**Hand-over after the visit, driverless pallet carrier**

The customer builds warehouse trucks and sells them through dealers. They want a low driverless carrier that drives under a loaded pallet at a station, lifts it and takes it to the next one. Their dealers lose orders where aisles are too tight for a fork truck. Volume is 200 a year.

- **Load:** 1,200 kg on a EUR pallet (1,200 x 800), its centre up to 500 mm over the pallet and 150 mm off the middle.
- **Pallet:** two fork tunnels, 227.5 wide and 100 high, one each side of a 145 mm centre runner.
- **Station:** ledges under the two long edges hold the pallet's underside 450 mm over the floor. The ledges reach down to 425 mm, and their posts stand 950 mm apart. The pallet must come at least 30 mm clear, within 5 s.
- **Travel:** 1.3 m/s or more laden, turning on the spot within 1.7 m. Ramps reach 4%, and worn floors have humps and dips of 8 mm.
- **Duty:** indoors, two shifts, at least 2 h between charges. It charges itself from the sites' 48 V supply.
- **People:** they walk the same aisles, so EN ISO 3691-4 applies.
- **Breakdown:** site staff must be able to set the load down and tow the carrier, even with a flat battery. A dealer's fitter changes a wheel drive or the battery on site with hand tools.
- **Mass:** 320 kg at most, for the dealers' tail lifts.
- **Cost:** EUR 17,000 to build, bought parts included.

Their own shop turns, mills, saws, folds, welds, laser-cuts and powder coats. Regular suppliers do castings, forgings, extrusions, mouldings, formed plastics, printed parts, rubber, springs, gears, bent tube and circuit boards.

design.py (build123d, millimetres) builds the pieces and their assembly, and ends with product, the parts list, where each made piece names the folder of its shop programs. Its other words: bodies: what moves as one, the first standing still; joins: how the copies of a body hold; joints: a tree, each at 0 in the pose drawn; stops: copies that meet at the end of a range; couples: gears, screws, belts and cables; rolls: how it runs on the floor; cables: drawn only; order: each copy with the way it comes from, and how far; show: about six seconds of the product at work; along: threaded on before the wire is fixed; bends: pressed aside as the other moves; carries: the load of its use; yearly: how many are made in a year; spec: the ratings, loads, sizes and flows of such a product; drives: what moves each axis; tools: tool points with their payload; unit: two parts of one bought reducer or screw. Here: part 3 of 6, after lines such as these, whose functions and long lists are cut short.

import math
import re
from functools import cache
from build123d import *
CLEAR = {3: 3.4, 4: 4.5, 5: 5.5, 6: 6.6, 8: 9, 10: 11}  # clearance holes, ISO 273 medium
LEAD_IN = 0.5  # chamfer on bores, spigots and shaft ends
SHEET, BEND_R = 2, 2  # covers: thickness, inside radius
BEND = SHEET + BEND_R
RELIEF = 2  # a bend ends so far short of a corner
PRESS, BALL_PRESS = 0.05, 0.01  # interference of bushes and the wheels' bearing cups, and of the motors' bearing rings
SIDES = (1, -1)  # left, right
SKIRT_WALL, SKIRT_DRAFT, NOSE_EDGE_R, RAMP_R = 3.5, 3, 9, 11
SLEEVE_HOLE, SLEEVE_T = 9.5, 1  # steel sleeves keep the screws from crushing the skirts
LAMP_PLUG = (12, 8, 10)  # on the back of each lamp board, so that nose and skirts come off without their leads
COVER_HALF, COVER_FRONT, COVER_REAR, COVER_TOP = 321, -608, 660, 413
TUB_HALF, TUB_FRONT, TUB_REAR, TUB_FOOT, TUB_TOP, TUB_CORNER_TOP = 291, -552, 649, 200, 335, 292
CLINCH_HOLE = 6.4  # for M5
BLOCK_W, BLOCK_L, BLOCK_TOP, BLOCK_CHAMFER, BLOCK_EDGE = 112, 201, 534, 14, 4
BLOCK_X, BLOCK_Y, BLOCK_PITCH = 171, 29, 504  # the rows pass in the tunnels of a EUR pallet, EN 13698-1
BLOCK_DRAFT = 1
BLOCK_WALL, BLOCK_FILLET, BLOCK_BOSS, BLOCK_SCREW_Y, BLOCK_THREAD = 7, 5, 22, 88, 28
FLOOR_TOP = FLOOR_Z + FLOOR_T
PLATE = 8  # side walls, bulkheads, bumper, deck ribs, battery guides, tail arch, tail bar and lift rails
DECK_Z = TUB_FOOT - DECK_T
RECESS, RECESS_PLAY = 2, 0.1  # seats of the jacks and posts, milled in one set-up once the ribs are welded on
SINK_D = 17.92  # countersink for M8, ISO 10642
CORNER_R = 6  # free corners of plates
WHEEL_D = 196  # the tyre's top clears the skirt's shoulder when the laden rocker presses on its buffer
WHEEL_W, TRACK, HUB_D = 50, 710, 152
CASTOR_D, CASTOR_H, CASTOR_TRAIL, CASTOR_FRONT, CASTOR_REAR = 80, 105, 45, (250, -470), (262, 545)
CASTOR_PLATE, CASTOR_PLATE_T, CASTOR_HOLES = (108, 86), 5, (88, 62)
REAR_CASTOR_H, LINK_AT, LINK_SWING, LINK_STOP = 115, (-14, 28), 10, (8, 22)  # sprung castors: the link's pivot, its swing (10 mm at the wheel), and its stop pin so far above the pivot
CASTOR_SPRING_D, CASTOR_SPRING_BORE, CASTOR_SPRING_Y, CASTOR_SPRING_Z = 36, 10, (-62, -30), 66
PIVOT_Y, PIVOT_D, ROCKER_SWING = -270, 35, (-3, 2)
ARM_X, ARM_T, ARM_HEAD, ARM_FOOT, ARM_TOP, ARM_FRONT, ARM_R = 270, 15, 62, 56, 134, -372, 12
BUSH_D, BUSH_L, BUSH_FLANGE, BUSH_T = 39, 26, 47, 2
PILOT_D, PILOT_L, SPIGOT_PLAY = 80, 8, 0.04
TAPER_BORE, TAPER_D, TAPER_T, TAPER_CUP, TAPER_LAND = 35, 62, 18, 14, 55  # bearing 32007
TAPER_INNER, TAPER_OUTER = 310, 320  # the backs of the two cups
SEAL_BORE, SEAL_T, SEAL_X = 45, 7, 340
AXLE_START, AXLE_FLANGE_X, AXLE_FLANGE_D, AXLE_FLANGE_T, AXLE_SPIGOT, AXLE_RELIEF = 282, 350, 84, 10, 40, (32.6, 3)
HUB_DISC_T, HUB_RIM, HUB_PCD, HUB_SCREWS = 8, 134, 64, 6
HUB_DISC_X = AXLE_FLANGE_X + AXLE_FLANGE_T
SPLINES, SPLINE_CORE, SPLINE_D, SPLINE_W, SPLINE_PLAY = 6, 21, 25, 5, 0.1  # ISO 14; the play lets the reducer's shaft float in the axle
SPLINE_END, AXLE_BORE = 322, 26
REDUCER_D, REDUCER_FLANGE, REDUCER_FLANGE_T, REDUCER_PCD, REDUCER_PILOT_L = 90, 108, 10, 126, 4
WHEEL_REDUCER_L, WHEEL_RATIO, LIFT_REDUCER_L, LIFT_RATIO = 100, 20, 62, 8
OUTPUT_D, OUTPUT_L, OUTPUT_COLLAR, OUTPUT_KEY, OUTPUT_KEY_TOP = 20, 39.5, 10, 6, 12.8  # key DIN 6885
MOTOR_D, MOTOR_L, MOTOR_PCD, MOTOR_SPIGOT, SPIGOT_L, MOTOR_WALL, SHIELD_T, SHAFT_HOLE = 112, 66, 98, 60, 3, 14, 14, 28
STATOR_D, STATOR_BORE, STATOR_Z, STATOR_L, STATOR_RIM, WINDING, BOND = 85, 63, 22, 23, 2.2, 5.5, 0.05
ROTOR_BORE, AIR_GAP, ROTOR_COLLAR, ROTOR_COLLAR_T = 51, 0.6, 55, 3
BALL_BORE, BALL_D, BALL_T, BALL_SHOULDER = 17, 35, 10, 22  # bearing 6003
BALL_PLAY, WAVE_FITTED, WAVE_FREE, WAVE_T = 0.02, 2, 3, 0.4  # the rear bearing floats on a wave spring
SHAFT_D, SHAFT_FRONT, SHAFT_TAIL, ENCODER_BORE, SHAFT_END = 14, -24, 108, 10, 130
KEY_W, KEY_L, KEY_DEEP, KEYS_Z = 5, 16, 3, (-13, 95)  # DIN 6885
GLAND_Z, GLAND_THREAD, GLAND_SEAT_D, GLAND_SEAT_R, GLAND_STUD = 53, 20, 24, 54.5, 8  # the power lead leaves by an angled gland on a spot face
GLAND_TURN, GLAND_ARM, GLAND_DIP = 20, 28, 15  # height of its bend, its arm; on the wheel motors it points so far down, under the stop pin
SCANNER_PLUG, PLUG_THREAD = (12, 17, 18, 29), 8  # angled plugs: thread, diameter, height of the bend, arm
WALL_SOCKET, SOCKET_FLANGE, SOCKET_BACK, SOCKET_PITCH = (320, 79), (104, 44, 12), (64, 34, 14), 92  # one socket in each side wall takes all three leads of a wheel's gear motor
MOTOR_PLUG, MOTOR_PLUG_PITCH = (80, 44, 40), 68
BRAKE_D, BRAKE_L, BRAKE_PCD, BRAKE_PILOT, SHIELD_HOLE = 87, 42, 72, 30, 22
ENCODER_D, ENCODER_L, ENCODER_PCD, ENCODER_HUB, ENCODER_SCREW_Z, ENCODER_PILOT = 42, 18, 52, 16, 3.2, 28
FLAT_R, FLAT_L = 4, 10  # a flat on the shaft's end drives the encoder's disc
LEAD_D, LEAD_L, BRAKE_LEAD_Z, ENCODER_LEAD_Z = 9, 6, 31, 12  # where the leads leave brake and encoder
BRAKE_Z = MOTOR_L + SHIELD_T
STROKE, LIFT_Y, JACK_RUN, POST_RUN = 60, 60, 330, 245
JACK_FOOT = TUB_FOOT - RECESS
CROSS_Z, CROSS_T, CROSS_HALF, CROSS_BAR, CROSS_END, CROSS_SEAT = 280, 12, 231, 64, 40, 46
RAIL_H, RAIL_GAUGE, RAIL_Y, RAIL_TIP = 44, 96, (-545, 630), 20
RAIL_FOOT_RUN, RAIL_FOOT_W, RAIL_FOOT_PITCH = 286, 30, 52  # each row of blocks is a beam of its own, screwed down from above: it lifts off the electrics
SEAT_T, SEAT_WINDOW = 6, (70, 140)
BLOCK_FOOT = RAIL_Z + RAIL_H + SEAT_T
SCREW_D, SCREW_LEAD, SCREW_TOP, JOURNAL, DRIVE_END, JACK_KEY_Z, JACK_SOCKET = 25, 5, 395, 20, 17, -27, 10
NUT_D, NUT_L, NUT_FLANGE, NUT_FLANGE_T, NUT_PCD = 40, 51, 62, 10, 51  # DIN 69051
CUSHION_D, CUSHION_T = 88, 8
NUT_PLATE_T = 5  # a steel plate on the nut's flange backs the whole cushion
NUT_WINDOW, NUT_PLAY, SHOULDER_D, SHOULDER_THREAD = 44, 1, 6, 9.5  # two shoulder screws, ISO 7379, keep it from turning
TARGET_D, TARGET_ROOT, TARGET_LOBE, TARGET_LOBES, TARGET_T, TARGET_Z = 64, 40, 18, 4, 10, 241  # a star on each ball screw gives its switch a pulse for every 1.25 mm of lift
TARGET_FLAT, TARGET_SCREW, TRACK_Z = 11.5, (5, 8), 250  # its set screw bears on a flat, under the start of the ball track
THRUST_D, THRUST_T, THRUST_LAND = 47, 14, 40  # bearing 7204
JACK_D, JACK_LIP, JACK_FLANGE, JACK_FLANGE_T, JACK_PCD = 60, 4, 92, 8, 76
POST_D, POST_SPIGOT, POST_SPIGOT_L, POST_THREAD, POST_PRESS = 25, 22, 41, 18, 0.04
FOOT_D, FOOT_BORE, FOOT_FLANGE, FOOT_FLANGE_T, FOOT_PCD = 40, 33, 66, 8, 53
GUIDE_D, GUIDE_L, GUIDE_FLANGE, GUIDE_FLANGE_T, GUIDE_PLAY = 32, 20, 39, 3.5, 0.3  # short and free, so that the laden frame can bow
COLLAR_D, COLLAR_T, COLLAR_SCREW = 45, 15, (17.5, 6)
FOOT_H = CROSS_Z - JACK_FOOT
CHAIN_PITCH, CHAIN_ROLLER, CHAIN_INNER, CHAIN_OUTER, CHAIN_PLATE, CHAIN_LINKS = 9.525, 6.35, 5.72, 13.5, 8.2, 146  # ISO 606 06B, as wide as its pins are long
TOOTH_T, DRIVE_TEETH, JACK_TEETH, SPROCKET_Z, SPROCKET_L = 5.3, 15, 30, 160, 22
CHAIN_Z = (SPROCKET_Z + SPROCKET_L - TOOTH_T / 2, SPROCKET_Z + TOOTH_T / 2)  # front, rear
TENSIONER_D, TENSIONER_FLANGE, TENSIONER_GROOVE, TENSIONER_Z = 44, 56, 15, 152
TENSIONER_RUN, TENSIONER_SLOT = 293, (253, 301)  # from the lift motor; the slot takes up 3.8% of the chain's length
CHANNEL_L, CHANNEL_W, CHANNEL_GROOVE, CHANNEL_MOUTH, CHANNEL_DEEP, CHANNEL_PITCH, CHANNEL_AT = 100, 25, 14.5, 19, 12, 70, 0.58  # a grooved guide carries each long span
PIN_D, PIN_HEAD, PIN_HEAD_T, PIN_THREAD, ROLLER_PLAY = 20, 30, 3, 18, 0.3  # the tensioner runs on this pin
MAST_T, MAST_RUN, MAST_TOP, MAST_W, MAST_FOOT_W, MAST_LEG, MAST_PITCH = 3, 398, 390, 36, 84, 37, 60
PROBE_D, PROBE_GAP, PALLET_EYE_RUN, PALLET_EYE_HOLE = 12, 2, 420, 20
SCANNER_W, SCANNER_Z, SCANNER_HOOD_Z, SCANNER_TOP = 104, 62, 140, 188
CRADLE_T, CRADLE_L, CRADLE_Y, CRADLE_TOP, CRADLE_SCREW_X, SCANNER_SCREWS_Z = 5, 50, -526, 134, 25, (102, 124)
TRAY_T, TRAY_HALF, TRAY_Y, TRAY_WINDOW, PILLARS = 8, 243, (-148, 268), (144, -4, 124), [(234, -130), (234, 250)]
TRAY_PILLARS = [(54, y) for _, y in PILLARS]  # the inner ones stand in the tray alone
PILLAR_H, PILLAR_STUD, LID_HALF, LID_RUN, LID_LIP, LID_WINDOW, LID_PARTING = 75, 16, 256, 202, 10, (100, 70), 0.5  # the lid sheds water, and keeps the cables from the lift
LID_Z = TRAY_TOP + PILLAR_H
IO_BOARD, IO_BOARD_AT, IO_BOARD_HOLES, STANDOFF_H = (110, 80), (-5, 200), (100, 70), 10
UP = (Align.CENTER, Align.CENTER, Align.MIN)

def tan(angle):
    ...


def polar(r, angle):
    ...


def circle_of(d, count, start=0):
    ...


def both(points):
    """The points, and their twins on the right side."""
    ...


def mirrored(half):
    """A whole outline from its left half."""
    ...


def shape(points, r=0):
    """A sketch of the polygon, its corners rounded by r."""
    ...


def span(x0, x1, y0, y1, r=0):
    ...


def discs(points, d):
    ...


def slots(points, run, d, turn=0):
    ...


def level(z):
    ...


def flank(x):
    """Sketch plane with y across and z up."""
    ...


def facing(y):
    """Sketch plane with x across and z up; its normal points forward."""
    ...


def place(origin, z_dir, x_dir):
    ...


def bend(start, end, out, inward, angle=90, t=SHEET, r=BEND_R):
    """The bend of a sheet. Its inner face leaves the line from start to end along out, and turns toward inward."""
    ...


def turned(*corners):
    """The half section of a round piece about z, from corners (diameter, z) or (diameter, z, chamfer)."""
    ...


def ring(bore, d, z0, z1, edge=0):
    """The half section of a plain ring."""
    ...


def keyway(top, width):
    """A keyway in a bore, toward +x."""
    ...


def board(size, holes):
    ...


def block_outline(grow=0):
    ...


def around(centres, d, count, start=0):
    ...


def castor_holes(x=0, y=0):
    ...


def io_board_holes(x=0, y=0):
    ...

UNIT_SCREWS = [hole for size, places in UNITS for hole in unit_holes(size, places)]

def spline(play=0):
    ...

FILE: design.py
def make_wheel_axle(stock=0):
    relief_d, relief_l = AXLE_RELIEF
    relief, shoulder, end = TAPER_INNER - TAPER_T - 1, TAPER_OUTER + TAPER_T, HUB_DISC_X + HUB_DISC_T
    spigot, seat, track = AXLE_SPIGOT - SPIGOT_PLAY, TAPER_BORE + 2 * stock, SEAL_BORE + 2 * stock
    core = SPLINE_CORE + SPLINE_PLAY
    with BuildPart() as axle:
        revolve(turned((core, AXLE_START, 2 * LEAD_IN), (TAPER_BORE, AXLE_START, 2 * LEAD_IN), (TAPER_BORE, relief), (relief_d, relief), (relief_d, relief + relief_l), (seat, relief + relief_l),
                       (seat, shoulder), (track, shoulder, 2 * LEAD_IN + stock), (track, AXLE_FLANGE_X), (AXLE_FLANGE_D, AXLE_FLANGE_X, LEAD_IN), (AXLE_FLANGE_D, HUB_DISC_X, LEAD_IN),
                       (spigot, HUB_DISC_X), (spigot, end, 2 * LEAD_IN), (AXLE_BORE, end, LEAD_IN), (AXLE_BORE, SPLINE_END), (core, SPLINE_END)))
        extrude(level(AXLE_START) * spline(SPLINE_PLAY), SPLINE_END - AXLE_START, mode=Mode.SUBTRACT)
        extrude(level(AXLE_FLANGE_X) * discs(circle_of(HUB_PCD, HUB_SCREWS), 8), AXLE_FLANGE_T, mode=Mode.SUBTRACT)
    return axle.part


def make_wheel_hub():
    inner, outer, face = (TRACK - WHEEL_W) / 2, (TRACK + WHEEL_W) / 2, HUB_DISC_X + HUB_DISC_T
    with BuildPart() as hub:
        revolve(turned((AXLE_SPIGOT, HUB_DISC_X, 2 * LEAD_IN), (HUB_RIM, HUB_DISC_X, 3), (HUB_RIM, inner, 2 * LEAD_IN), (HUB_D, inner, 2 * LEAD_IN),
                       (HUB_D, outer, 2 * LEAD_IN), (HUB_RIM, outer, 2), (HUB_RIM, face, 3), (AXLE_SPIGOT, face, LEAD_IN)))
        extrude(level(HUB_DISC_X) * discs(circle_of(HUB_PCD, HUB_SCREWS), CLEAR[8]), HUB_DISC_T, mode=Mode.SUBTRACT)
    return hub.part


# ================================================================ servo motor, the same on all three axes: z runs from the reducer to the tail
def make_motor_housing():
    bore, room, spigot = STATOR_D + BOND, STATOR_D - 2 * STATOR_RIM, MOTOR_SPIGOT - SPIGOT_PLAY
    with BuildPart() as housing:
        revolve(turned((SHAFT_HOLE, -SPIGOT_L, LEAD_IN), (spigot, -SPIGOT_L, LEAD_IN), (spigot, 0), (MOTOR_D, 0, LEAD_IN), (MOTOR_D, MOTOR_L, LEAD_IN), (bore, MOTOR_L, LEAD_IN), (bore, STATOR_Z), (room, STATOR_Z),
                       (room, MOTOR_WALL), (BALL_D - BALL_PRESS, MOTOR_WALL, LEAD_IN), (BALL_D - BALL_PRESS, MOTOR_WALL - BALL_T), (SHAFT_HOLE, MOTOR_WALL - BALL_T)))
        extrude(discs(circle_of(MOTOR_PCD, 4, 45), CLEAR[6]), MOTOR_L, mode=Mode.SUBTRACT)
        extrude(flank(GLAND_SEAT_R) * discs([(0, GLAND_Z)], GLAND_SEAT_D), MOTOR_D, mode=Mode.SUBTRACT)
        extrude(Plane.YZ * discs([(0, GLAND_Z)], GLAND_THREAD), MOTOR_D, mode=Mode.SUBTRACT)  # M20 x 1.5
    return housing.part


def make_motor_shield():
    """Its outer spigot centres the brake, and the brake the encoder."""
    mouth, seat, spigot = MOTOR_L - SPIGOT_L, BALL_D + BALL_PLAY, BRAKE_PILOT - SPIGOT_PLAY
    floor = mouth + BALL_T + WAVE_FITTED
    with BuildPart() as shield:
        revolve(turned((seat, mouth, LEAD_IN), (STATOR_D, mouth, LEAD_IN), (STATOR_D, MOTOR_L), (MOTOR_D, MOTOR_L, LEAD_IN), (MOTOR_D, BRAKE_Z, LEAD_IN),
                       (spigot, BRAKE_Z), (spigot, BRAKE_Z + SPIGOT_L, LEAD_IN), (SHIELD_HOLE, BRAKE_Z + SPIGOT_L, LEAD_IN), (SHIELD_HOLE, floor), (seat, floor)))
        extrude(level(MOTOR_L) * discs(circle_of(MOTOR_PCD, 4, 45), CLEAR[6]), SHIELD_T, mode=Mode.SUBTRACT)
        extrude(level(mouth) * discs(circle_of(BRAKE_PCD, 3, 60), 4), BRAKE_Z - mouth, mode=Mode.SUBTRACT)
    return shield.part


def key_outline(z):
    with BuildSketch() as outline:
        with Locations((0, z)):
            SlotOverall(KEY_L, KEY_W, 90)
    return outline.sketch


def make_motor_shaft(stock=0):
    seat, collar, rear = ROTOR_BORE - BOND, STATOR_Z - ROTOR_COLLAR_T, MOTOR_L - SPIGOT_L
    stub, tail, rotor_end = SHAFT_D - SPIGOT_PLAY / 2, ENCODER_BORE - SPIGOT_PLAY / 2, STATOR_Z + STATOR_L + ROTOR_COLLAR_T
    journal = BALL_BORE + BALL_PRESS + 2 * stock
    with BuildPart() as shaft:
        revolve(turned((0, SHAFT_FRONT), (stub, SHAFT_FRONT, LEAD_IN), (stub, 0), (journal, 0, LEAD_IN + stock), (journal, MOTOR_WALL), (BALL_SHOULDER, MOTOR_WALL), (BALL_SHOULDER, collar),
                       (ROTOR_COLLAR, collar, LEAD_IN), (ROTOR_COLLAR, STATOR_Z), (seat, STATOR_Z), (seat, rotor_end, LEAD_IN), (BALL_SHOULDER, rotor_end), (BALL_SHOULDER, rear),
                       (journal, rear), (journal, BRAKE_Z - SPIGOT_L, LEAD_IN + stock), (stub, BRAKE_Z - SPIGOT_L), (stub, SHAFT_TAIL, LEAD_IN), (tail, SHAFT_TAIL), (tail, SHAFT_END, LEAD_IN), (0, SHAFT_END)))
        for z in KEYS_Z:
            extrude(flank(SHAFT_D / 2 - KEY_DEEP) * key_outline(z), KEY_W, mode=Mode.SUBTRACT)
        extrude(flank(FLAT_R) * span(-ENCODER_BORE, ENCODER_BORE, SHAFT_END - FLAT_L, SHAFT_END), ENCODER_BORE, mode=Mode.SUBTRACT)
    return shaft.part


# ================================================================ lift
def make_jack_housing():
    """Centres a pair of angular contact bearings, which stand in a recess of the deck, and keeps them down."""
    top, flange = 2 * THRUST_T + JACK_LIP, JACK_FLANGE - RECESS_PLAY
    with BuildPart() as housing:
        revolve(turned((THRUST_D, 0, LEAD_IN), (flange, 0, LEAD_IN), (flange, JACK_FLANGE_T, LEAD_IN), (JACK_D, JACK_FLANGE_T), (JACK_D, top, 2 * LEAD_IN),
                       (THRUST_LAND, top, LEAD_IN), (THRUST_LAND, 2 * THRUST_T), (THRUST_D, 2 * THRUST_T)))
        extrude(discs(circle_of(JACK_PCD, 4, 45), CLEAR[6]), JACK_FLANGE_T, mode=Mode.SUBTRACT)
    return housing.part


def make_post_foot(stock=0):
    """Centred in a recess of the deck. Its top is the lift's lower stop."""
    bore, flange = POST_SPIGOT - 2 * stock, FOOT_FLANGE - RECESS_PLAY
    with BuildPart() as foot:
        revolve(turned((bore, 0, LEAD_IN + stock), (flange, 0, LEAD_IN), (flange, FOOT_FLANGE_T, LEAD_IN), (FOOT_D, FOOT_FLANGE_T), (FOOT_D, FOOT_H, LEAD_IN),
                       (FOOT_BORE, FOOT_H, LEAD_IN), (FOOT_BORE, POST_SPIGOT_L), (bore, POST_SPIGOT_L, LEAD_IN + stock)))
        extrude(discs(circle_of(FOOT_PCD, 4, 45), CLEAR[6]), FOOT_FLANGE_T, mode=Mode.SUBTRACT)
    return foot.part


def make_guide_post(stock=0):
    top, spigot = COVER_TOP - SHEET - JACK_FOOT, POST_SPIGOT + POST_PRESS + 2 * stock
    with BuildPart() as post:
        revolve(turned((0, 0), (spigot, 0, 2 * LEAD_IN + stock), (spigot, POST_SPIGOT_L), (POST_D, POST_SPIGOT_L), (POST_D, top, 2 * LEAD_IN), (0, top)))
        extrude(level(top) * discs([(0, 0)], 6), -POST_THREAD, mode=Mode.SUBTRACT)
    return post.part


def tensioner_groove():
    """From the roller's foot. The roller is turned over for the rear chain."""
    middle = CHAIN_Z[0] - TENSIONER_Z - ROLLER_PLAY / 2
    return middle - TENSIONER_GROOVE / 2, middle + TENSIONER_GROOVE / 2


def make_chain_tensioner():
    top, (low, high) = DECK_Z - TENSIONER_Z - ROLLER_PLAY, tensioner_groove()
    with BuildPart() as tensioner:
        revolve(turned((PIN_D, 0, LEAD_IN), (TENSIONER_FLANGE, 0, LEAD_IN), (TENSIONER_FLANGE, low), (TENSIONER_D, low), (TENSIONER_D, high), (TENSIONER_FLANGE, high),
                       (TENSIONER_FLANGE, top, LEAD_IN), (PIN_D, top, LEAD_IN)))
    return tensioner.part


def make_tensioner_pin():
    """Clamped under a slot in the deck, and set from above."""
    top, d = DECK_Z - TENSIONER_Z, PIN_D - ROLLER_PLAY / 2
    with BuildPart() as pin:
        revolve(turned((0, -PIN_HEAD_T), (PIN_HEAD, -PIN_HEAD_T, LEAD_IN), (PIN_HEAD, 0), (d, 0), (d, top, LEAD_IN), (0, top)))
        extrude(level(top) * discs([(0, 0)], 8), -PIN_THREAD, mode=Mode.SUBTRACT)
    return pin.part


def chain_guide_places():
    """On the four long spans, front pair first: the origin lies in the chain, and x points away from the loop."""
    (_, drive, _, angle), (jack, wheel, _, _) = chain_run()[:2]
    out = Vector(polar(1, angle))
    at = out * drive + (jack + out * (wheel - drive)) * CHANNEL_AT
    return [place((side * at.X, LIFT_Y + end * at.Y, z), (0, 0, -end), (side * out.X, end * out.Y, 0)) for end, z in zip((-1, 1), CHAIN_Z) for side in SIDES]


def chain_guide_holes():
    return [(CHANNEL_W / 2, end * CHANNEL_PITCH / 2) for end in SIDES]


def chain_guide_screws():
    return [tuple((at * Pos(*hole)).position)[:2] for at in chain_guide_places() for hole in chain_guide_holes()]


def chain_groove():
    """Seen from the chain, with flared ends that run out beyond the guide."""
    end = CHANNEL_L / 2
    quarter = [(end - CHANNEL_DEEP, CHANNEL_GROOVE / 2), (end, CHANNEL_MOUTH / 2), (end + CHANNEL_MOUTH, CHANNEL_MOUTH / 2)]
    with BuildSketch() as groove:
        add(shape(mirrored([*quarter, *[(y, -z) for y, z in reversed(quarter)]])))
        fillet(groove.vertices(), CHANNEL_DEEP / 2)
    return groove.sketch


def make_chain_guide():
    """Screwed under the deck, and turned over for the rear chain."""
    face, back, foot = -CHANNEL_DEEP / 2, CHANNEL_W - CHANNEL_DEEP / 2, TENSIONER_Z - CHAIN_Z[0]
    with BuildPart() as guide:
        with BuildSketch(level(foot)):
            add(span(face, back, -CHANNEL_L / 2, CHANNEL_L / 2))
            add(discs(chain_guide_holes(), CLEAR[5]), mode=Mode.SUBTRACT)
        extrude(amount=DECK_Z - TENSIONER_Z)
        extrude(flank(face) * chain_groove(), CHANNEL_DEEP, mode=Mode.SUBTRACT)
    return guide.part


def nut_window(d, notch):
    """Round a ball nut, with a notch for each shoulder screw."""
    return discs([(0, 0)], d) + slots([(0, 0)], NUT_PCD, notch)


def make_nut_cushion():
    with BuildPart() as cushion:
        with BuildSketch():
            Circle(CUSHION_D / 2)
            add(nut_window(NUT_D + NUT_PLAY, CUSHION_T), mode=Mode.SUBTRACT)
        extrude(amount=CUSHION_T)
    return cushion.part


def make_nut_plate():
    with BuildPart() as plate:
        with BuildSketch():
            Circle(CUSHION_D / 2)
            add(nut_window(NUT_D + NUT_PLAY / 2, CUSHION_T), mode=Mode.SUBTRACT)
        extrude(amount=NUT_PLATE_T)
    return plate.part


def make_jack_target():
    """About its middle plane; the set screw stands between two lobes."""
    with BuildPart() as target:
        with BuildSketch():
            with PolarLocations(TARGET_D / 4, TARGET_LOBES, 180 / TARGET_LOBES):
                Rectangle(TARGET_D / 2, TARGET_LOBE)
            Circle(TARGET_D / 2, mode=Mode.INTERSECT)
            Circle(TARGET_ROOT / 2)
            Circle(SCREW_D / 2, mode=Mode.SUBTRACT)
        extrude(amount=TARGET_T / 2, both=True)
        extrude(Plane.YZ * discs([(0, 0)], TARGET_SCREW[0]), TARGET_D, mode=Mode.SUBTRACT)
    return target.part


def make_cross_member():
    """About the middle between two ball nuts; its pads reach along y to the guide bushes. The beams stand on the pads."""
    guide, pad = JACK_RUN - POST_RUN, 2 * BLOCK_X - CROSS_HALF
    with BuildPart() as member:
        with BuildSketch():
            add(shape(mirrored([(pad - 2 * CORNER_R, -CROSS_BAR / 2), (pad, -CROSS_SEAT), (CROSS_HALF, -CROSS_SEAT), (CROSS_HALF, guide + CROSS_END), (pad, guide + CROSS_END), (pad, CROSS_BAR / 2)]), CORNER_R))
            add(discs(both([(BLOCK_X, guide)]), GUIDE_D), mode=Mode.SUBTRACT)
            add(discs(around(both([(BLOCK_X, JACK_RUN - RAIL_FOOT_RUN)]), RAIL_FOOT_PITCH, 2), 8), mode=Mode.SUBTRACT)
            with Locations(*both([(BLOCK_X, 0)])):
                add(nut_window(NUT_WINDOW, SHOULDER_D + NUT_PLAY), mode=Mode.SUBTRACT)
        extrude(amount=CROSS_T)
    return member.part


def make_lift_rail():
    """Drawn flat: x runs to the tail, y up. It tapers under the end blocks."""
    front, rear = RAIL_Y
    with BuildPart() as rail:
        extrude(shape([(front, RAIL_H), (front, RAIL_H - RAIL_TIP), (front + BLOCK_L / 2, 0), (rear - BLOCK_L / 2, 0), (rear, RAIL_H - RAIL_TIP), (rear, RAIL_H)]), PLATE)
    return rail.part


def make_rail_foot():
    """Welded between two rails, flush with their lower edges."""
    with BuildPart() as foot:
        with BuildSketch():
            Rectangle(RAIL_GAUGE - PLATE, RAIL_FOOT_W)
            add(discs(circle_of(RAIL_FOOT_PITCH, 2), CLEAR[8]), mode=Mode.SUBTRACT)
        extrude(amount=PLATE)
    return foot.part


def make_block_seat():
    with BuildPart() as seat:
        with BuildSketch():
            add(block_outline((BLOCK_TOP - BLOCK_FOOT) * tan(BLOCK_DRAFT)))
            RectangleRounded(*SEAT_WINDOW, 2 * CORNER_R, mode=Mode.SUBTRACT)
            add(discs([(0, side * BLOCK_SCREW_Y) for side in SIDES], CLEAR[10]), mode=Mode.SUBTRACT)
        extrude(amount=SEAT_T)
    return seat.part


# ================================================================ carriers of the electrics
PROBE_Z = [CROSS_Z + CROSS_T / 2, CROSS_Z + CROSS_T / 2 + STROKE]


def make_sensor_mast():
    """A channel: its web takes two lift switches, its head a pallet sensor. The web's face lies at y = 0, the legs run to +y."""
    foot, top, knee = TUB_FOOT + 2 * MAST_T, MAST_TOP - 2 * MAST_T, 2 * MAST_T
    with BuildPart() as mast:
        with BuildSketch(facing(MAST_T)):
            add(shape(mirrored([(MAST_FOOT_W / 2, foot), (MAST_FOOT_W / 2, foot + MAST_W / 2), (MAST_W / 2, foot + MAST_FOOT_W * 2 / 3), (MAST_W / 2, top)])))
            add(discs([(0, z) for z in PROBE_Z], PROBE_D + 0.5), mode=Mode.SUBTRACT)
        extrude(amount=MAST_T)
        add(bend((-MAST_FOOT_W / 2, MAST_T, foot), (MAST_FOOT_W / 2, MAST_T, foot), (0, 0, -1), (0, 1, 0), t=MAST_T, r=MAST_T))
        with BuildSketch(level(TUB_FOOT)):
            add(span(-MAST_FOOT_W / 2, MAST_FOOT_W / 2, knee, MAST_LEG))
            add(discs(both([(MAST_PITCH / 2, MAST_LEG * 2 / 3)]), CLEAR[5]), mode=Mode.SUBTRACT)
        extrude(amount=MAST_T)
        add(bend((-MAST_W / 2, MAST_T, top), (MAST_W / 2, MAST_T, top), (0, 0, 1), (0, 1, 0), t=MAST_T, r=MAST_T))
        with BuildSketch(level(MAST_TOP - MAST_T)):
            add(span(-MAST_W / 2, MAST_W / 2, knee, MAST_LEG))
            add(discs([(0, PALLET_EYE_RUN - MAST_RUN)], PROBE_D + 0.5), mode=Mode.SUBTRACT)
        extrude(amount=MAST_T)
    return mast.part


def make_scanner_cradle():
    x, knee, half = SCANNER_W / 2 - CRADLE_T, FLOOR_TOP + 2 * CRADLE_T, CRADLE_L / 2
    with BuildPart() as cradle:
        with BuildSketch(level(FLOOR_TOP)):
            add(span(0, x, -half, half))
            add(discs([(CRADLE_SCREW_X, 0)], 5), mode=Mode.SUBTRACT)
        extrude(amount=CRADLE_T)
        add(bend((x, -half, FLOOR_TOP + CRADLE_T), (x, half, FLOOR_TOP + CRADLE_T), (1, 0, 0), (0, 0, 1), t=CRADLE_T, r=CRADLE_T))
        with BuildSketch(flank(SCANNER_W / 2)):
            add(span(-half, half, knee, CRADLE_TOP))
            add(discs([(0, z) for z in SCANNER_SCREWS_Z], CLEAR[5]), mode=Mode.SUBTRACT)
        extrude(amount=CRADLE_T)
        mirror(about=Plane.YZ)
    return cradle.part


def make_electrics_tray():
    """Spreads the drives' heat into the deck."""
    with BuildPart() as tray:
        with BuildSketch():
            add(span(-TRAY_HALF, TRAY_HALF, *TRAY_Y, CORNER_R))
            add(span(-TRAY_WINDOW[0], *TRAY_WINDOW, 2 * CORNER_R), mode=Mode.SUBTRACT)
            add(discs(both(PILLARS), CLEAR[6]), mode=Mode.SUBTRACT)
            add(discs(both(TRAY_PILLARS), 6), mode=Mode.SUBTRACT)
            add(discs(UNIT_SCREWS, 4), mode=Mode.SUBTRACT)
            add(discs(io_board_holes(*IO_BOARD_AT), 3), mode=Mode.SUBTRACT)
        extrude(amount=TRAY_T)
    return tray.part

def make_electrics_lid():
    """One of two like halves, about the lift motor's axis. With the lift up it draws out sideways over the tub; with the lift down, upward once the beam on its side is off."""
    x, end, top, down = LID_HALF - BEND, LID_RUN - BEND, LID_Z - BEND_R, (0, 0, -1)
    with BuildPart() as lid:
        with BuildSketch(level(LID_Z)):
            add(span(LID_PARTING, x, -end, end))
            RectangleRounded(2 * LID_WINDOW[0], 2 * LID_WINDOW[1], 2 * CORNER_R, mode=Mode.SUBTRACT)
            add(discs([(u, v - LIFT_Y) for u, v in PILLARS + TRAY_PILLARS], CLEAR[6]), mode=Mode.SUBTRACT)
        extrude(amount=SHEET)
        add(bend((x, RELIEF - end, LID_Z), (x, end - RELIEF, LID_Z), (1, 0, 0), down))
        extrude(flank(LID_HALF - SHEET) * span(RELIEF - end, end - RELIEF, LID_Z - LID_LIP, top), SHEET)
        for way, face in ((-1, SHEET - LID_RUN), (1, LID_RUN)):
            add(bend((LID_PARTING, way * end, LID_Z), (x - RELIEF, way * end, LID_Z), (0, way, 0), down))
            extrude(facing(face) * span(LID_PARTING, x - RELIEF, LID_Z - LID_LIP, top), SHEET)
    return lid.part


def make_interface_board():
    return board(IO_BOARD, io_board_holes())


# ================================================================ bought parts, drawn simply to their catalogue sizes
CAP_HEAD = {3: 5.5, 4: 7, 5: 8.5, 6: 10, 8: 13, 10: 16}  # ISO 4762
BUTTON_HEAD = {3: (5.7, 1.65), 4: (7.6, 2.2), 5: (9.5, 2.75), 6: (10.5, 3.3)}  # ISO 7380
PITCH = {3: 0.5, 4: 0.7, 5: 0.8, 6: 1, 8: 1.25, 10: 1.5}


def hexagon(flats):
    with BuildSketch() as sketch:
        RegularPolygon(flats / 2, 6, major_radius=False)
    return sketch.sketch


def round_part(*corners):
    with BuildPart() as part:
        revolve(turned(*corners))
    return part.part


def tube(bore, d, z0, z1, edge=0):
    with BuildPart() as part:
        revolve(ring(bore, d, z0, z1, edge))
    return part.part


@cache
def make_cap_screw(d, length):
    with BuildPart() as screw:
        revolve(turned((0, -length), (d, -length, min(0.12 * d, 0.6)), (d, 0), (CAP_HEAD[d], 0), (CAP_HEAD[d], d, d / 10), (0, d)))
        extrude(level(d) * hexagon(0.8 * d), -0.55 * d, mode=Mode.SUBTRACT)
    return screw.part


@cache
def make_button_screw(d, length):
    head, height = BUTTON_HEAD[d]
    with BuildPart() as screw:
        revolve(turned((0, -length), (d, -length, 0.12 * d), (d, 0), (head, 0), (head, 0.15 * height), (0.8 * head, 0.65 * height), (0.45 * head, height), (0, height)))
        extrude(level(height) * hexagon(0.6 * d), -0.6 * height, mode=Mode.SUBTRACT)
    return screw.part


def make_sunk_screw(d, length):
    with BuildPart() as screw:
        revolve(turned((0, -length), (d, -length, 0.1 * d), (d, (d - SINK_D) / 2), (SINK_D, 0), (0, 0)))
        extrude(hexagon(0.6 * d), -0.4 * d, mode=Mode.SUBTRACT)
    return screw.part


def make_shoulder_screw():
    """z = 0 is the end of its shoulder."""
    head = NUT_PLATE_T + CUSHION_T + CROSS_T
    with BuildPart() as screw:
        revolve(turned((0, -SHOULDER_THREAD), (5, -SHOULDER_THREAD, 0.5), (5, -2.4), (3.86, -2.4), (3.86, 0), (SHOULDER_D, 0), (SHOULDER_D, head), (10, head), (10, head + 4.5, 0.4), (0, head + 4.5)))
        extrude(level(head + 4.5) * hexagon(3), -2.4, mode=Mode.SUBTRACT)
    return screw.part


def make_eye_bolt():
    """DIN 580 M10; the ring lies along y."""
    with BuildPart() as bolt:
        revolve(turned((0, -17), (10, -17, 0.9), (10, 0), (25, 0), (25, 3.6), (5.6, 8), (0, 8)))
        with Locations(Location((0, 0, 22.5), (0, 90, 0))):
            Torus(17.5, 5)
    return bolt.part


def make_tapping_screw():
    return round_part((0, -9.5), (0.6, -9.5), (2.9, -7.2), (2.9, 0), (5.5, 0), (5.5, 1.4), (3.6, 2.4), (0, 2.4))


def make_skirt_sleeve():
    return round_part((6.4, -SKIRT_WALL), (9, -SKIRT_WALL), (9, 0), (15, 0), (15, SLEEVE_T), (6.4, SLEEVE_T))


def make_clinch_nut():
    return round_part((5, -0.9), (CLINCH_HOLE, -0.9), (CLINCH_HOLE, 0), (8.7, 0), (8.7, 2), (5, 2))


def make_standoff(d, flats, height, stud):
    with BuildPart() as standoff:
        extrude(hexagon(flats), height)
        extrude(discs([(0, 0)], d), -stud)
        extrude(level(height) * discs([(0, 0)], d), -2 * d - 2, mode=Mode.SUBTRACT)
    return standoff.part


def make_lock_nut(bore, d, height):
    with BuildPart() as nut:
        revolve(turned((bore, 0), (d, 0, 0.5), (d, height - 2), (d - 6, height), (bore, height)))
        with PolarLocations(d / 2, 4):
            Box(4, 5, height, align=UP, mode=Mode.SUBTRACT)
    return nut.part


def make_rocker_bush():
    return round_part((PIVOT_D, BUSH_T - BUSH_L), (BUSH_D + PRESS, BUSH_T - BUSH_L, 0.5), (BUSH_D + PRESS, 0), (BUSH_FLANGE, 0), (BUSH_FLANGE, BUSH_T), (PIVOT_D, BUSH_T, 0.8))


def make_taper_cup():
    return round_part((TAPER_LAND - 3, 0), (TAPER_D, 0, 0.6), (TAPER_D, TAPER_CUP), (TAPER_D - 3, TAPER_CUP))


def make_taper_cone():
    """The inner ring with its caged rollers."""
    return round_part((TAPER_BORE, 0.5), (TAPER_BORE + 7, 0.5), (TAPER_BORE + 8, 2), (TAPER_LAND - 2.2, 2), (TAPER_D - 3.2, TAPER_CUP), (TAPER_BORE + 14, TAPER_CUP + 1.5), (TAPER_BORE + 13, TAPER_T), (TAPER_BORE, TAPER_T, 0.6))


def make_ball_inner_ring():
    """With its caged balls."""
    return round_part((BALL_BORE, 0), (22.8, 0), (22.8, 3), (30, 3), (30, BALL_T - 3), (22.8, BALL_T - 3), (22.8, BALL_T), (BALL_BORE, BALL_T))


def make_ball_outer_ring():
    """With its shields."""
    return round_part((22.9, 0), (BALL_D, 0, 0.3), (BALL_D, BALL_T, 0.3), (22.9, BALL_T), (22.9, BALL_T - 2.98), (30.1, BALL_T - 2.98), (30.1, 2.98), (22.9, 2.98))


def make_shaft_seal():
    return round_part((SEAL_BORE + 5, 0), (TAPER_D, 0, 0.5), (TAPER_D, SEAL_T), (SEAL_BORE + 3, SEAL_T), (SEAL_BORE, 2.5), (SEAL_BORE, 1.5))


def make_tyre():
    inner, outer = (TRACK - WHEEL_W) / 2, (TRACK + WHEEL_W) / 2
    with BuildPart() as tyre:
        revolve(ring(HUB_D + BOND, WHEEL_D, inner, outer))
        fillet(tyre.edges().filter_by(GeomType.CIRCLE).group_by(SortBy.RADIUS)[-1], 6)
    return tyre.part


def make_hub_cap():
    return round_part((0, -8), (AXLE_BORE + 0.1, -8, 0.8), (AXLE_BORE + 0.1, 0), (AXLE_SPIGOT - 6, 0), (AXLE_SPIGOT - 6, 3, 1.5), (0, 3))


def make_castor_plate():
    """The top plate and the swivel head; the floor lies at z = 0."""
    under = CASTOR_H - CASTOR_PLATE_T
    with BuildPart() as plate:
        with BuildSketch(level(under)):
            RectangleRounded(*CASTOR_PLATE, 8)
            add(discs(castor_holes(), CLEAR[8]), mode=Mode.SUBTRACT)
        extrude(amount=CASTOR_PLATE_T)
        revolve(turned((0, under), (0, under - 4), (30, under - 4), (30, under - 8), (44, under - 8), (44, under - 4), (72, under - 4), (72, under)))
    return plate.part


def swivel_race(height):
    """The half section of the lower race, which closes round the swivel head."""
    under, foot = height - CASTOR_PLATE_T, height - CASTOR_H + CASTOR_D + 3
    return turned((0, under - 8.05), (0, foot), (68, foot, 2), (68, under - 4.05), (44.1, under - 4.05), (44.1, under - 8.05))


def make_castor_fork():
    """The race, and the web between the twin wheels."""
    hub = CASTOR_D / 2
    with BuildPart() as fork:
        revolve(swivel_race(CASTOR_H))
        with BuildSketch(flank(-5)):
            add(shape([(-28, CASTOR_D + 4), (28, CASTOR_D + 4), (CASTOR_TRAIL + 20, hub), (CASTOR_TRAIL - 16, hub - 12)]))
            add(discs([(CASTOR_TRAIL, hub)], 40))
            add(discs([(CASTOR_TRAIL, hub)], 20.1), mode=Mode.SUBTRACT)
        extrude(amount=10)
    return fork.part


def make_sprung_fork():
    """The race, two cheeks with the link's pivot and stop pin, and a hook whose pin carries the spring."""
    (y, z), (pin, reach), back, roof = LINK_AT, LINK_STOP, CASTOR_SPRING_Y[0], REAR_CASTOR_H - CASTOR_H + CASTOR_D + 4
    r = CASTOR_SPRING_D / 2
    with BuildPart() as fork:
        revolve(swivel_race(REAR_CASTOR_H))
        for side in SIDES:
            extrude(flank(side * 5.1) * (span(y - 11, y + 11, z, roof) + discs([LINK_AT], 22)), side * 6)
        extrude(Plane.YZ * (discs([LINK_AT], 12) + discs([(y, z + reach)], pin)), 6, both=True)
        extrude(Plane.YZ * shape([(y, roof), (back - 6, roof), (back - 6, CASTOR_SPRING_Z - r), (back, CASTOR_SPRING_Z - r), (back, roof - 6), (y, roof - 6)]), r, both=True)
        extrude(facing(back) * discs([(0, CASTOR_SPRING_Z)], CASTOR_SPRING_BORE), -CASTOR_SPRING_D / 2)
    return fork.part


def make_castor_link():
    """A bell crank: one arm carries the wheels, the other presses on the spring. The stop pin lies in a wide hole."""
    (y, z), (pin, reach), hub, face = LINK_AT, LINK_STOP, (CASTOR_TRAIL, CASTOR_D / 2), CASTOR_SPRING_Y[1]
    eye = Vector(LINK_AT) + Vector(polar(reach, 90 - LINK_SWING / 2))
    with BuildPart() as link:
        with BuildSketch(Plane.YZ):
            add(shape([(y - 11, z), (y, z - 11), (hub[0], hub[1] - 15), (hub[0], hub[1] + 15), (y + 8, CASTOR_SPRING_Z + 8), (face, CASTOR_SPRING_Z + 8), (face, CASTOR_SPRING_Z - 14)]))
            add(discs([LINK_AT], 22) + discs([hub], 36))
            add(discs([LINK_AT], 12.1) + discs([hub], 20.1) + discs([eye], pin + 2 * reach * math.sin(math.radians(LINK_SWING / 4)) * 2), mode=Mode.SUBTRACT)
        extrude(amount=5, both=True)
        extrude(facing(face) * discs([(0, CASTOR_SPRING_Z)], CASTOR_SPRING_D), -3)
    return link.part


def make_castor_spring():
    """Drawn free: in the empty carrier the link presses it by 0.6."""
    front, rear = CASTOR_SPRING_Y
    return tube(CASTOR_SPRING_BORE, CASTOR_SPRING_D, -0.6, rear - front, 2)


def make_castor_wheels():
    half = [(0, 33), (26, 33), (26, 29), (58, 29), (60, 33), (CASTOR_D, 33, 3), (CASTOR_D, 6.5, 2), (32, 6.5), (32, 5.1), (20, 5.1)]
    return round_part(*half, *[(d, -z, *edge) for d, z, *edge in reversed(half)])


def make_reducer_case(length):
    """z = 0 is the output face; the motor bolts to the far end."""
    with BuildPart() as case:
        revolve(turned((OUTPUT_D + 5.1, -REDUCER_PILOT_L), (PILOT_D - SPIGOT_PLAY, -REDUCER_PILOT_L, LEAD_IN), (PILOT_D - SPIGOT_PLAY, 0), (REDUCER_D, 0), (REDUCER_D, length - 16), (MOTOR_D, length - 16, 1), (MOTOR_D, length, 0.5),
                       (MOTOR_SPIGOT, length, LEAD_IN), (MOTOR_SPIGOT, length - 4), (30.1, length - 4), (30.1, length - 20), (74, length - 20), (74, 12), (OUTPUT_D + 5.1, 12)))
        with BuildSketch():
            RectangleRounded(REDUCER_FLANGE, REDUCER_FLANGE, 9)
            Circle(REDUCER_D / 2 - 1, mode=Mode.SUBTRACT)
            add(discs(circle_of(REDUCER_PCD, 4, 45), CLEAR[8]), mode=Mode.SUBTRACT)
        extrude(amount=REDUCER_FLANGE_T)
        extrude(level(length - 16) * discs(circle_of(MOTOR_PCD, 4, 45), 6), 16, mode=Mode.SUBTRACT)
    return case.part


def planet_carrier(length):
    """With the collar of the output shaft."""
    return round_part((0, -OUTPUT_COLLAR), (OUTPUT_D + 8, -OUTPUT_COLLAR), (OUTPUT_D + 8, -REDUCER_PILOT_L - 0.1), (OUTPUT_D + 5, -REDUCER_PILOT_L - 0.1),
                      (OUTPUT_D + 5, 12.1), (72, 12.1), (72, length - 31), (13, length - 31), (13, 17), (0, 17))


def make_wheel_reducer_output():
    tip = ARM_X - SPLINE_END + 1
    with BuildPart() as output:
        revolve(turned((0, tip), (SPLINE_D, tip, 1.5), (SPLINE_D, -OUTPUT_COLLAR), (0, -OUTPUT_COLLAR)))
        extrude(spline(), tip, mode=Mode.INTERSECT)
        add(planet_carrier(WHEEL_REDUCER_L))
    return output.part


def make_lift_reducer_output():
    with BuildPart() as output:
        revolve(turned((6, -OUTPUT_L), (OUTPUT_D - 0.02, -OUTPUT_L, LEAD_IN), (OUTPUT_D - 0.02, -OUTPUT_COLLAR), (0, -OUTPUT_COLLAR), (0, 18 - OUTPUT_L), (6, 18 - OUTPUT_L)))
        extrude(level(3 - OUTPUT_L) * span(OUTPUT_D / 2 - 2, OUTPUT_KEY_TOP - 0.3, -OUTPUT_KEY / 2 + 0.01, OUTPUT_KEY / 2 - 0.01), 22)  # key
        add(planet_carrier(LIFT_REDUCER_L))
    return output.part


def make_reducer_input(length):
    """The sun wheel's shaft and its keyed hub."""
    floor = length + SHAFT_FRONT - 1
    with BuildPart() as sun:
        revolve(turned((0, 17.1), (12, 17.1), (12, length - 30), (36, length - 30), (36, length - 20.1), (30, length - 20.1), (30, length - 4), (SHAFT_D, length - 4, LEAD_IN), (SHAFT_D, floor), (0, floor)))
        extrude(level(floor) * keyway(SHAFT_D / 2 + 2.3, KEY_W), length, mode=Mode.SUBTRACT)
    return sun.part


def make_stator_stack():
    with BuildPart() as stack:
        revolve(ring(STATOR_BORE, STATOR_D, STATOR_Z, STATOR_Z + STATOR_L))
        with Locations((0, 0, STATOR_Z)), PolarLocations(STATOR_BORE / 2, 18):
            Box(3, 2.5, STATOR_L, align=UP, mode=Mode.SUBTRACT)
    return stack.part


def make_stator_windings():
    """One of the two end windings."""
    return tube(STATOR_BORE + 2, STATOR_D - 2 * STATOR_RIM - 2, 0, WINDING, 1.5)


def make_magnet_rotor():
    d = STATOR_BORE - 2 * AIR_GAP
    with BuildPart() as rotor:
        revolve(ring(ROTOR_BORE, d, STATOR_Z, STATOR_Z + STATOR_L))
        with Locations((0, 0, STATOR_Z)), PolarLocations(d / 2, 20):
            Box(4, 1.2, STATOR_L, align=UP, mode=Mode.SUBTRACT)
    return rotor.part


def make_shaft_key():
    with BuildPart() as key:
        extrude(flank(SHAFT_D / 2 - KEY_DEEP) * key_outline(0), KEY_W)
    return key.part


def make_motor_gland():
    """An elbow; z = 0 is its seat, and the lead leaves along +x."""
    d = GLAND_SEAT_D - 0.4
    with BuildPart() as gland:
        revolve(turned((0, -GLAND_STUD), (GLAND_THREAD, -GLAND_STUD, 0.8), (GLAND_THREAD, 0), (d, 0), (d, GLAND_TURN + d / 2, 3), (0, GLAND_TURN + d / 2)))
        extrude(Plane.YZ * discs([(0, GLAND_TURN)], GLAND_THREAD), GLAND_ARM)
        extrude(flank(GLAND_ARM) * Pos(0, GLAND_TURN) * hexagon(22), -14)  # cap nut
    return gland.part


def make_motor_socket():
    """z = 0 is the outer face of the side wall."""
    with BuildPart() as socket:
        with BuildSketch():
            RectangleRounded(*SOCKET_FLANGE[:2], 4)
            add(plug_key(0.2), mode=Mode.SUBTRACT)
            add(discs(circle_of(SOCKET_PITCH, 2), CLEAR[5]) + discs(circle_of(MOTOR_PLUG_PITCH, 2), 4), mode=Mode.SUBTRACT)
        extrude(amount=SOCKET_FLANGE[2])
        with BuildSketch():
            RectangleRounded(*SOCKET_BACK[:2], 3)
        extrude(amount=-SOCKET_BACK[2])
    return socket.part


def make_motor_plug():
    """z = 0 is the face of its socket; the leads enter its front end."""
    with BuildPart() as plug:
        with BuildSketch():
            RectangleRounded(*MOTOR_PLUG[:2], 4)
        extrude(amount=MOTOR_PLUG[2])
        chamfer(plug.edges().group_by(Axis.Z)[-1], 2)
        for z, d, depth in ((0, CLEAR[4], PLUG_THREAD), (PLUG_THREAD, CAP_HEAD[4] + 1, MOTOR_PLUG[2])):
            extrude(level(z) * discs(circle_of(MOTOR_PLUG_PITCH, 2), d), depth, mode=Mode.SUBTRACT)
        extrude(plug_key(), 1 - SOCKET_FLANGE[2])
    return plug.part


def make_angled_plug(thread, d, turn, arm):
    """z = 0 is the end of its socket; the cable leaves along +x."""
    with BuildPart() as plug:
        revolve(turned((thread, -PLUG_THREAD, 0.5), (d + 1, -PLUG_THREAD, 0.5), (d + 1, 4), (d, 4), (d, turn + d / 2, 2), (0, turn + d / 2), (0, 0), (thread, 0)))
        extrude(Plane.YZ * discs([(0, turn)], d - 4), arm)
    return plug.part


def make_lamp_plug():
    """In its header; z = 0 is the back of the lamp board."""
    width, height, depth = LAMP_PLUG
    with BuildPart() as plug:
        extrude(span(-width / 2, width / 2, -height / 2, height / 2, 1), -depth)
    return plug.part


def make_brake_body():
    """Friction flange, spacer sleeves, the cover ring round the disc, armature plate and coil."""
    holes = circle_of(BRAKE_PCD, 3, 60)
    with BuildPart() as body:
        revolve(ring(BRAKE_PILOT, BRAKE_D, 0, 6))
        revolve(ring(BRAKE_D - 3, BRAKE_D, 6, 12.2))
        extrude(level(6) * discs(holes, 8), 6.2)
        revolve(turned((ENCODER_PILOT, 12.2), (BRAKE_D, 12.2), (BRAKE_D, 17), (BRAKE_D - 2, 17), (BRAKE_D - 2, 17.6), (BRAKE_D, 17.6), (BRAKE_D, BRAKE_L, 1), (ENCODER_PILOT, BRAKE_L, LEAD_IN)))
        extrude(flank(BRAKE_D / 2 - 2) * discs([(0, BRAKE_LEAD_Z)], LEAD_D), LEAD_L + 2)
        extrude(discs(holes, CLEAR[4]), BRAKE_L, mode=Mode.SUBTRACT)
        extrude(level(BRAKE_L) * discs(circle_of(ENCODER_PCD, 2, 90), 3), -9, mode=Mode.SUBTRACT)
    return body.part


def make_brake_disc():
    with BuildPart() as disc:
        revolve(turned((SHAFT_D, 6.2), (62, 6.2), (62, 12), (24, 12), (24, 24), (SHAFT_D, 24)))
        extrude(keyway(SHAFT_D / 2 + 2.3, KEY_W), BRAKE_L, mode=Mode.SUBTRACT)
    return disc.part


def make_encoder_case():
    spigot = ENCODER_PILOT - SPIGOT_PLAY
    with BuildPart() as case:
        with BuildSketch():
            SlotCenterToCenter(ENCODER_PCD, 10, 90)
            add(discs(circle_of(ENCODER_PCD, 2, 90), CLEAR[3]), mode=Mode.SUBTRACT)
        extrude(amount=2)
        revolve(turned((0, -SPIGOT_L), (spigot, -SPIGOT_L, LEAD_IN), (spigot, 0), (ENCODER_D, 0), (ENCODER_D, ENCODER_L, 1.5), (0, ENCODER_L)))
        revolve(turned((0, -SPIGOT_L), (17, -SPIGOT_L), (17, 5.9), (32, 5.9), (32, 10.1), (0, 10.1)), mode=Mode.SUBTRACT)
        extrude(flank(ENCODER_D / 2 - 2) * discs([(0, ENCODER_LEAD_Z)], LEAD_D), LEAD_L + 2)
        extrude(Plane.YZ * discs([(0, ENCODER_SCREW_Z)], CLEAR[3]), ENCODER_D, mode=Mode.SUBTRACT)  # the key's way to the set screw
    return case.part


def make_encoder_disc():
    with BuildPart() as disc:
        revolve(turned((ENCODER_BORE, 0.5), (ENCODER_HUB, 0.5), (ENCODER_HUB, 6), (30, 6), (30, 8), (ENCODER_BORE, 8)))
        extrude(level(0.5) * span(FLAT_R + BALL_PLAY, ENCODER_BORE / 2 + 1, -ENCODER_BORE / 2 + 1, ENCODER_BORE / 2 - 1), 7.5)  # the flat in its bore
        extrude(Plane.YZ * discs([(0, ENCODER_SCREW_Z)], 3), ENCODER_HUB, mode=Mode.SUBTRACT)
    return disc.part


def make_wave_spring():
    """As it sits, pressed flatter than it is sold."""
    bore, d = BALL_D - 6, BALL_D - 0.5
    rise, run = (WAVE_FITTED - WAVE_T) / 2, (bore + d) / 2
    wave = [(x, rise * (1 + math.cos(2 * math.pi * x / run))) for x in (run * k / 8 for k in range(-5, 6))]
    with BuildPart() as spring:
        with BuildSketch(Plane.XZ):
            with BuildLine():
                under, over = Spline(*wave), Spline(*[(x, z + WAVE_T) for x, z in wave])
                Line(under @ 0, over @ 0)
                Line(under @ 1, over @ 1)
            make_face()
        extrude(amount=d, both=True)
        revolve(ring(bore, d, -1, WAVE_FREE), mode=Mode.INTERSECT)
    return spring.part


def make_ball_screw():
    """z = 0 is its seat in the deck: the track above the bearings, the lock nut's thread and the keyed drive end below."""
    shoulder, top, end, seat = 2 * THRUST_T, SCREW_TOP - JACK_FOOT, SPROCKET_Z + 0.5 - JACK_FOOT, SPROCKET_Z + SPROCKET_L - JACK_FOOT
    track = [corner for z in range(TRACK_Z - JACK_FOOT, top - 4, SCREW_LEAD) for corner in ((SCREW_D, z), (SCREW_D - 2.6, z + 1.5), (SCREW_D, z + 3))]
    with BuildPart() as screw:
        revolve(turned((6, end), (DRIVE_END - 0.02, end, LEAD_IN), (DRIVE_END - 0.02, seat), (JOURNAL, seat, LEAD_IN), (JOURNAL, shoulder), (SCREW_D, shoulder), *track, (SCREW_D, top, 1), (0, top), (0, end + 18), (6, end + 18)))
        extrude(flank(DRIVE_END / 2 - KEY_DEEP) * key_outline(JACK_KEY_Z), KEY_W, mode=Mode.SUBTRACT)
        extrude(flank(TARGET_FLAT) * Pos(0, TARGET_Z - JACK_FOOT) * span(-SCREW_D / 2, SCREW_D / 2, -3, 3), SCREW_D, mode=Mode.SUBTRACT)
        with BuildSketch(level(top)):  # a hexagon key holds it while its nut and sprocket are drawn tight
            RegularPolygon(JACK_SOCKET / 2, 6, major_radius=False)
        extrude(amount=-JACK_SOCKET, mode=Mode.SUBTRACT)
    return screw.part


def make_ball_nut():
    """z = 0 is the face of its flange."""
    with BuildPart() as nut:
        with BuildSketch():
            Circle(NUT_FLANGE / 2)
            Rectangle(NUT_FLANGE, 48, mode=Mode.INTERSECT)
            add(discs(circle_of(NUT_PCD, 2), 5), mode=Mode.SUBTRACT)
        extrude(amount=-NUT_FLANGE_T)
        revolve(turned((0, 0), (NUT_D, 0), (NUT_D, NUT_L - NUT_FLANGE_T, 1), (0, NUT_L - NUT_FLANGE_T)))
        Cylinder(SCREW_D / 2 + 0.05, 2 * NUT_L, mode=Mode.SUBTRACT)
    return nut.part


def make_guide_bush():
    """z = 0 is the underside of its flange."""
    bore, d, foot = POST_D + GUIDE_PLAY, GUIDE_D + PRESS, GUIDE_FLANGE_T - GUIDE_L
    return round_part((bore, foot, 2 * LEAD_IN), (d, foot, LEAD_IN), (d, 0), (GUIDE_FLANGE, 0), (GUIDE_FLANGE, GUIDE_FLANGE_T, LEAD_IN), (bore, GUIDE_FLANGE_T, LEAD_IN))


def make_stop_collar():
    with BuildPart() as collar:
        revolve(ring(POST_D, COLLAR_D, 0, COLLAR_T, 0.5))
        extrude(span(0, COLLAR_D, -0.8, 0.8), COLLAR_T, mode=Mode.SUBTRACT)
        for y, d, way in ((COLLAR_SCREW[1], CAP_HEAD[6] + 0.4, -1), (0, CLEAR[6], -1), (0, 6, 1)):
            extrude(facing(y) * discs([(COLLAR_SCREW[0], COLLAR_T / 2)], d), way * COLLAR_D, mode=Mode.SUBTRACT)
    return collar.part


def pitch_radius(teeth):
    return CHAIN_PITCH / 2 / math.sin(math.pi / teeth)


def toothed(teeth, turn=0):
    """A sprocket's rim, with a gap toward +x."""
    r, seat = pitch_radius(teeth), CHAIN_ROLLER / 2 + 0.15
    gap = discs([(r, 0)], 2 * seat) + shape([(r - seat * 0.55, -seat * 0.8), (r + 4, -seat * 0.8 - 3.6), (r + 4, seat * 0.8 + 3.6), (r - seat * 0.55, seat * 0.8)])
    return discs([(0, 0)], 2 * r + 3.4) - [Rot(0, 0, turn + 360 * k / teeth) * gap for k in range(teeth)]


def make_jack_sprocket():
    with BuildPart() as sprocket:
        extrude(toothed(JACK_TEETH), TOOTH_T)
        Cylinder(22, SPROCKET_L, align=UP)
        extrude(discs([(0, 0)], DRIVE_END) + keyway(DRIVE_END / 2 + 2.3, KEY_W), SPROCKET_L, mode=Mode.SUBTRACT)
    return sprocket.part


def make_drive_sprocket():
    length = TUB_FOOT - OUTPUT_COLLAR - SPROCKET_Z
    with BuildPart() as sprocket:
        extrude(toothed(DRIVE_TEETH), TOOTH_T)
        extrude(level(SPROCKET_L - TOOTH_T) * toothed(DRIVE_TEETH, 180), TOOTH_T)
        Cylinder(17, length, align=UP)
        extrude(discs([(0, 0)], OUTPUT_D) + keyway(OUTPUT_KEY_TOP, OUTPUT_KEY), length, mode=Mode.SUBTRACT)
    return sprocket.part


@cache
def chain_run():
    """The rear chain about the lift motor's axis. For each wheel in turn: centre, radius (negative where the chain's back touches), the angles at which it comes and leaves."""
    jack = pitch_radius(JACK_TEETH)
    wheels = [(Vector(0, 0), pitch_radius(DRIVE_TEETH)), (Vector(BLOCK_X, JACK_RUN), jack), (Vector(0, TENSIONER_RUN), -(TENSIONER_D + CHAIN_PLATE) / 2), (Vector(-BLOCK_X, JACK_RUN), jack)]
    normals = [math.degrees(math.atan2((b - a).Y, (b - a).X) - math.acos((r - s) / (b - a).length)) for (a, r), (b, s) in zip(wheels, wheels[1:] + wheels[:1])]
    return [(centre, r, come, come + math.copysign((math.copysign(1, r) * (leave - come)) % 360, r)) for (centre, r), come, leave in zip(wheels, normals[-1:] + normals, normals)]


@cache
def chain_rollers():
    """Each roller's centre, with the wheel that it sits in and its angle there."""
    run, stretches = chain_run(), []
    for k, (centre, r, come, leave) in enumerate(run):
        stretches.append((2 * abs(r) * math.asin(CHAIN_PITCH / 2 / abs(r)), abs(r * math.radians(leave - come)), k))
        after = run[(k + 1) % len(run)]
        stretches.append((CHAIN_PITCH, (after[0] + Vector(polar(after[1], after[2])) - centre - Vector(polar(r, leave))).length, None))
    links = [length / step for step, length, _ in stretches]
    rollers = []
    for n in range(CHAIN_LINKS):
        s, i = (links[0] / 2 + n * sum(links) / CHAIN_LINKS) % sum(links), 0
        while s > links[i]:
            s, i = s - links[i], i + 1
        (centre, r, come, leave), after, part = run[i // 2], run[(i // 2 + 1) % len(run)], s / links[i]
        angle = come + (leave - come) * part
        start, end = centre + Vector(polar(r, leave)), after[0] + Vector(polar(after[1], after[2]))
        rollers.append((start + (end - start) * part if i % 2 else centre + Vector(polar(r, angle)), stretches[i][2], angle))
    return rollers


def sprocket_turn(wheel):
    angles = sorted(angle for _, k, angle in chain_rollers() if k == wheel)
    return angles[len(angles) // 2]
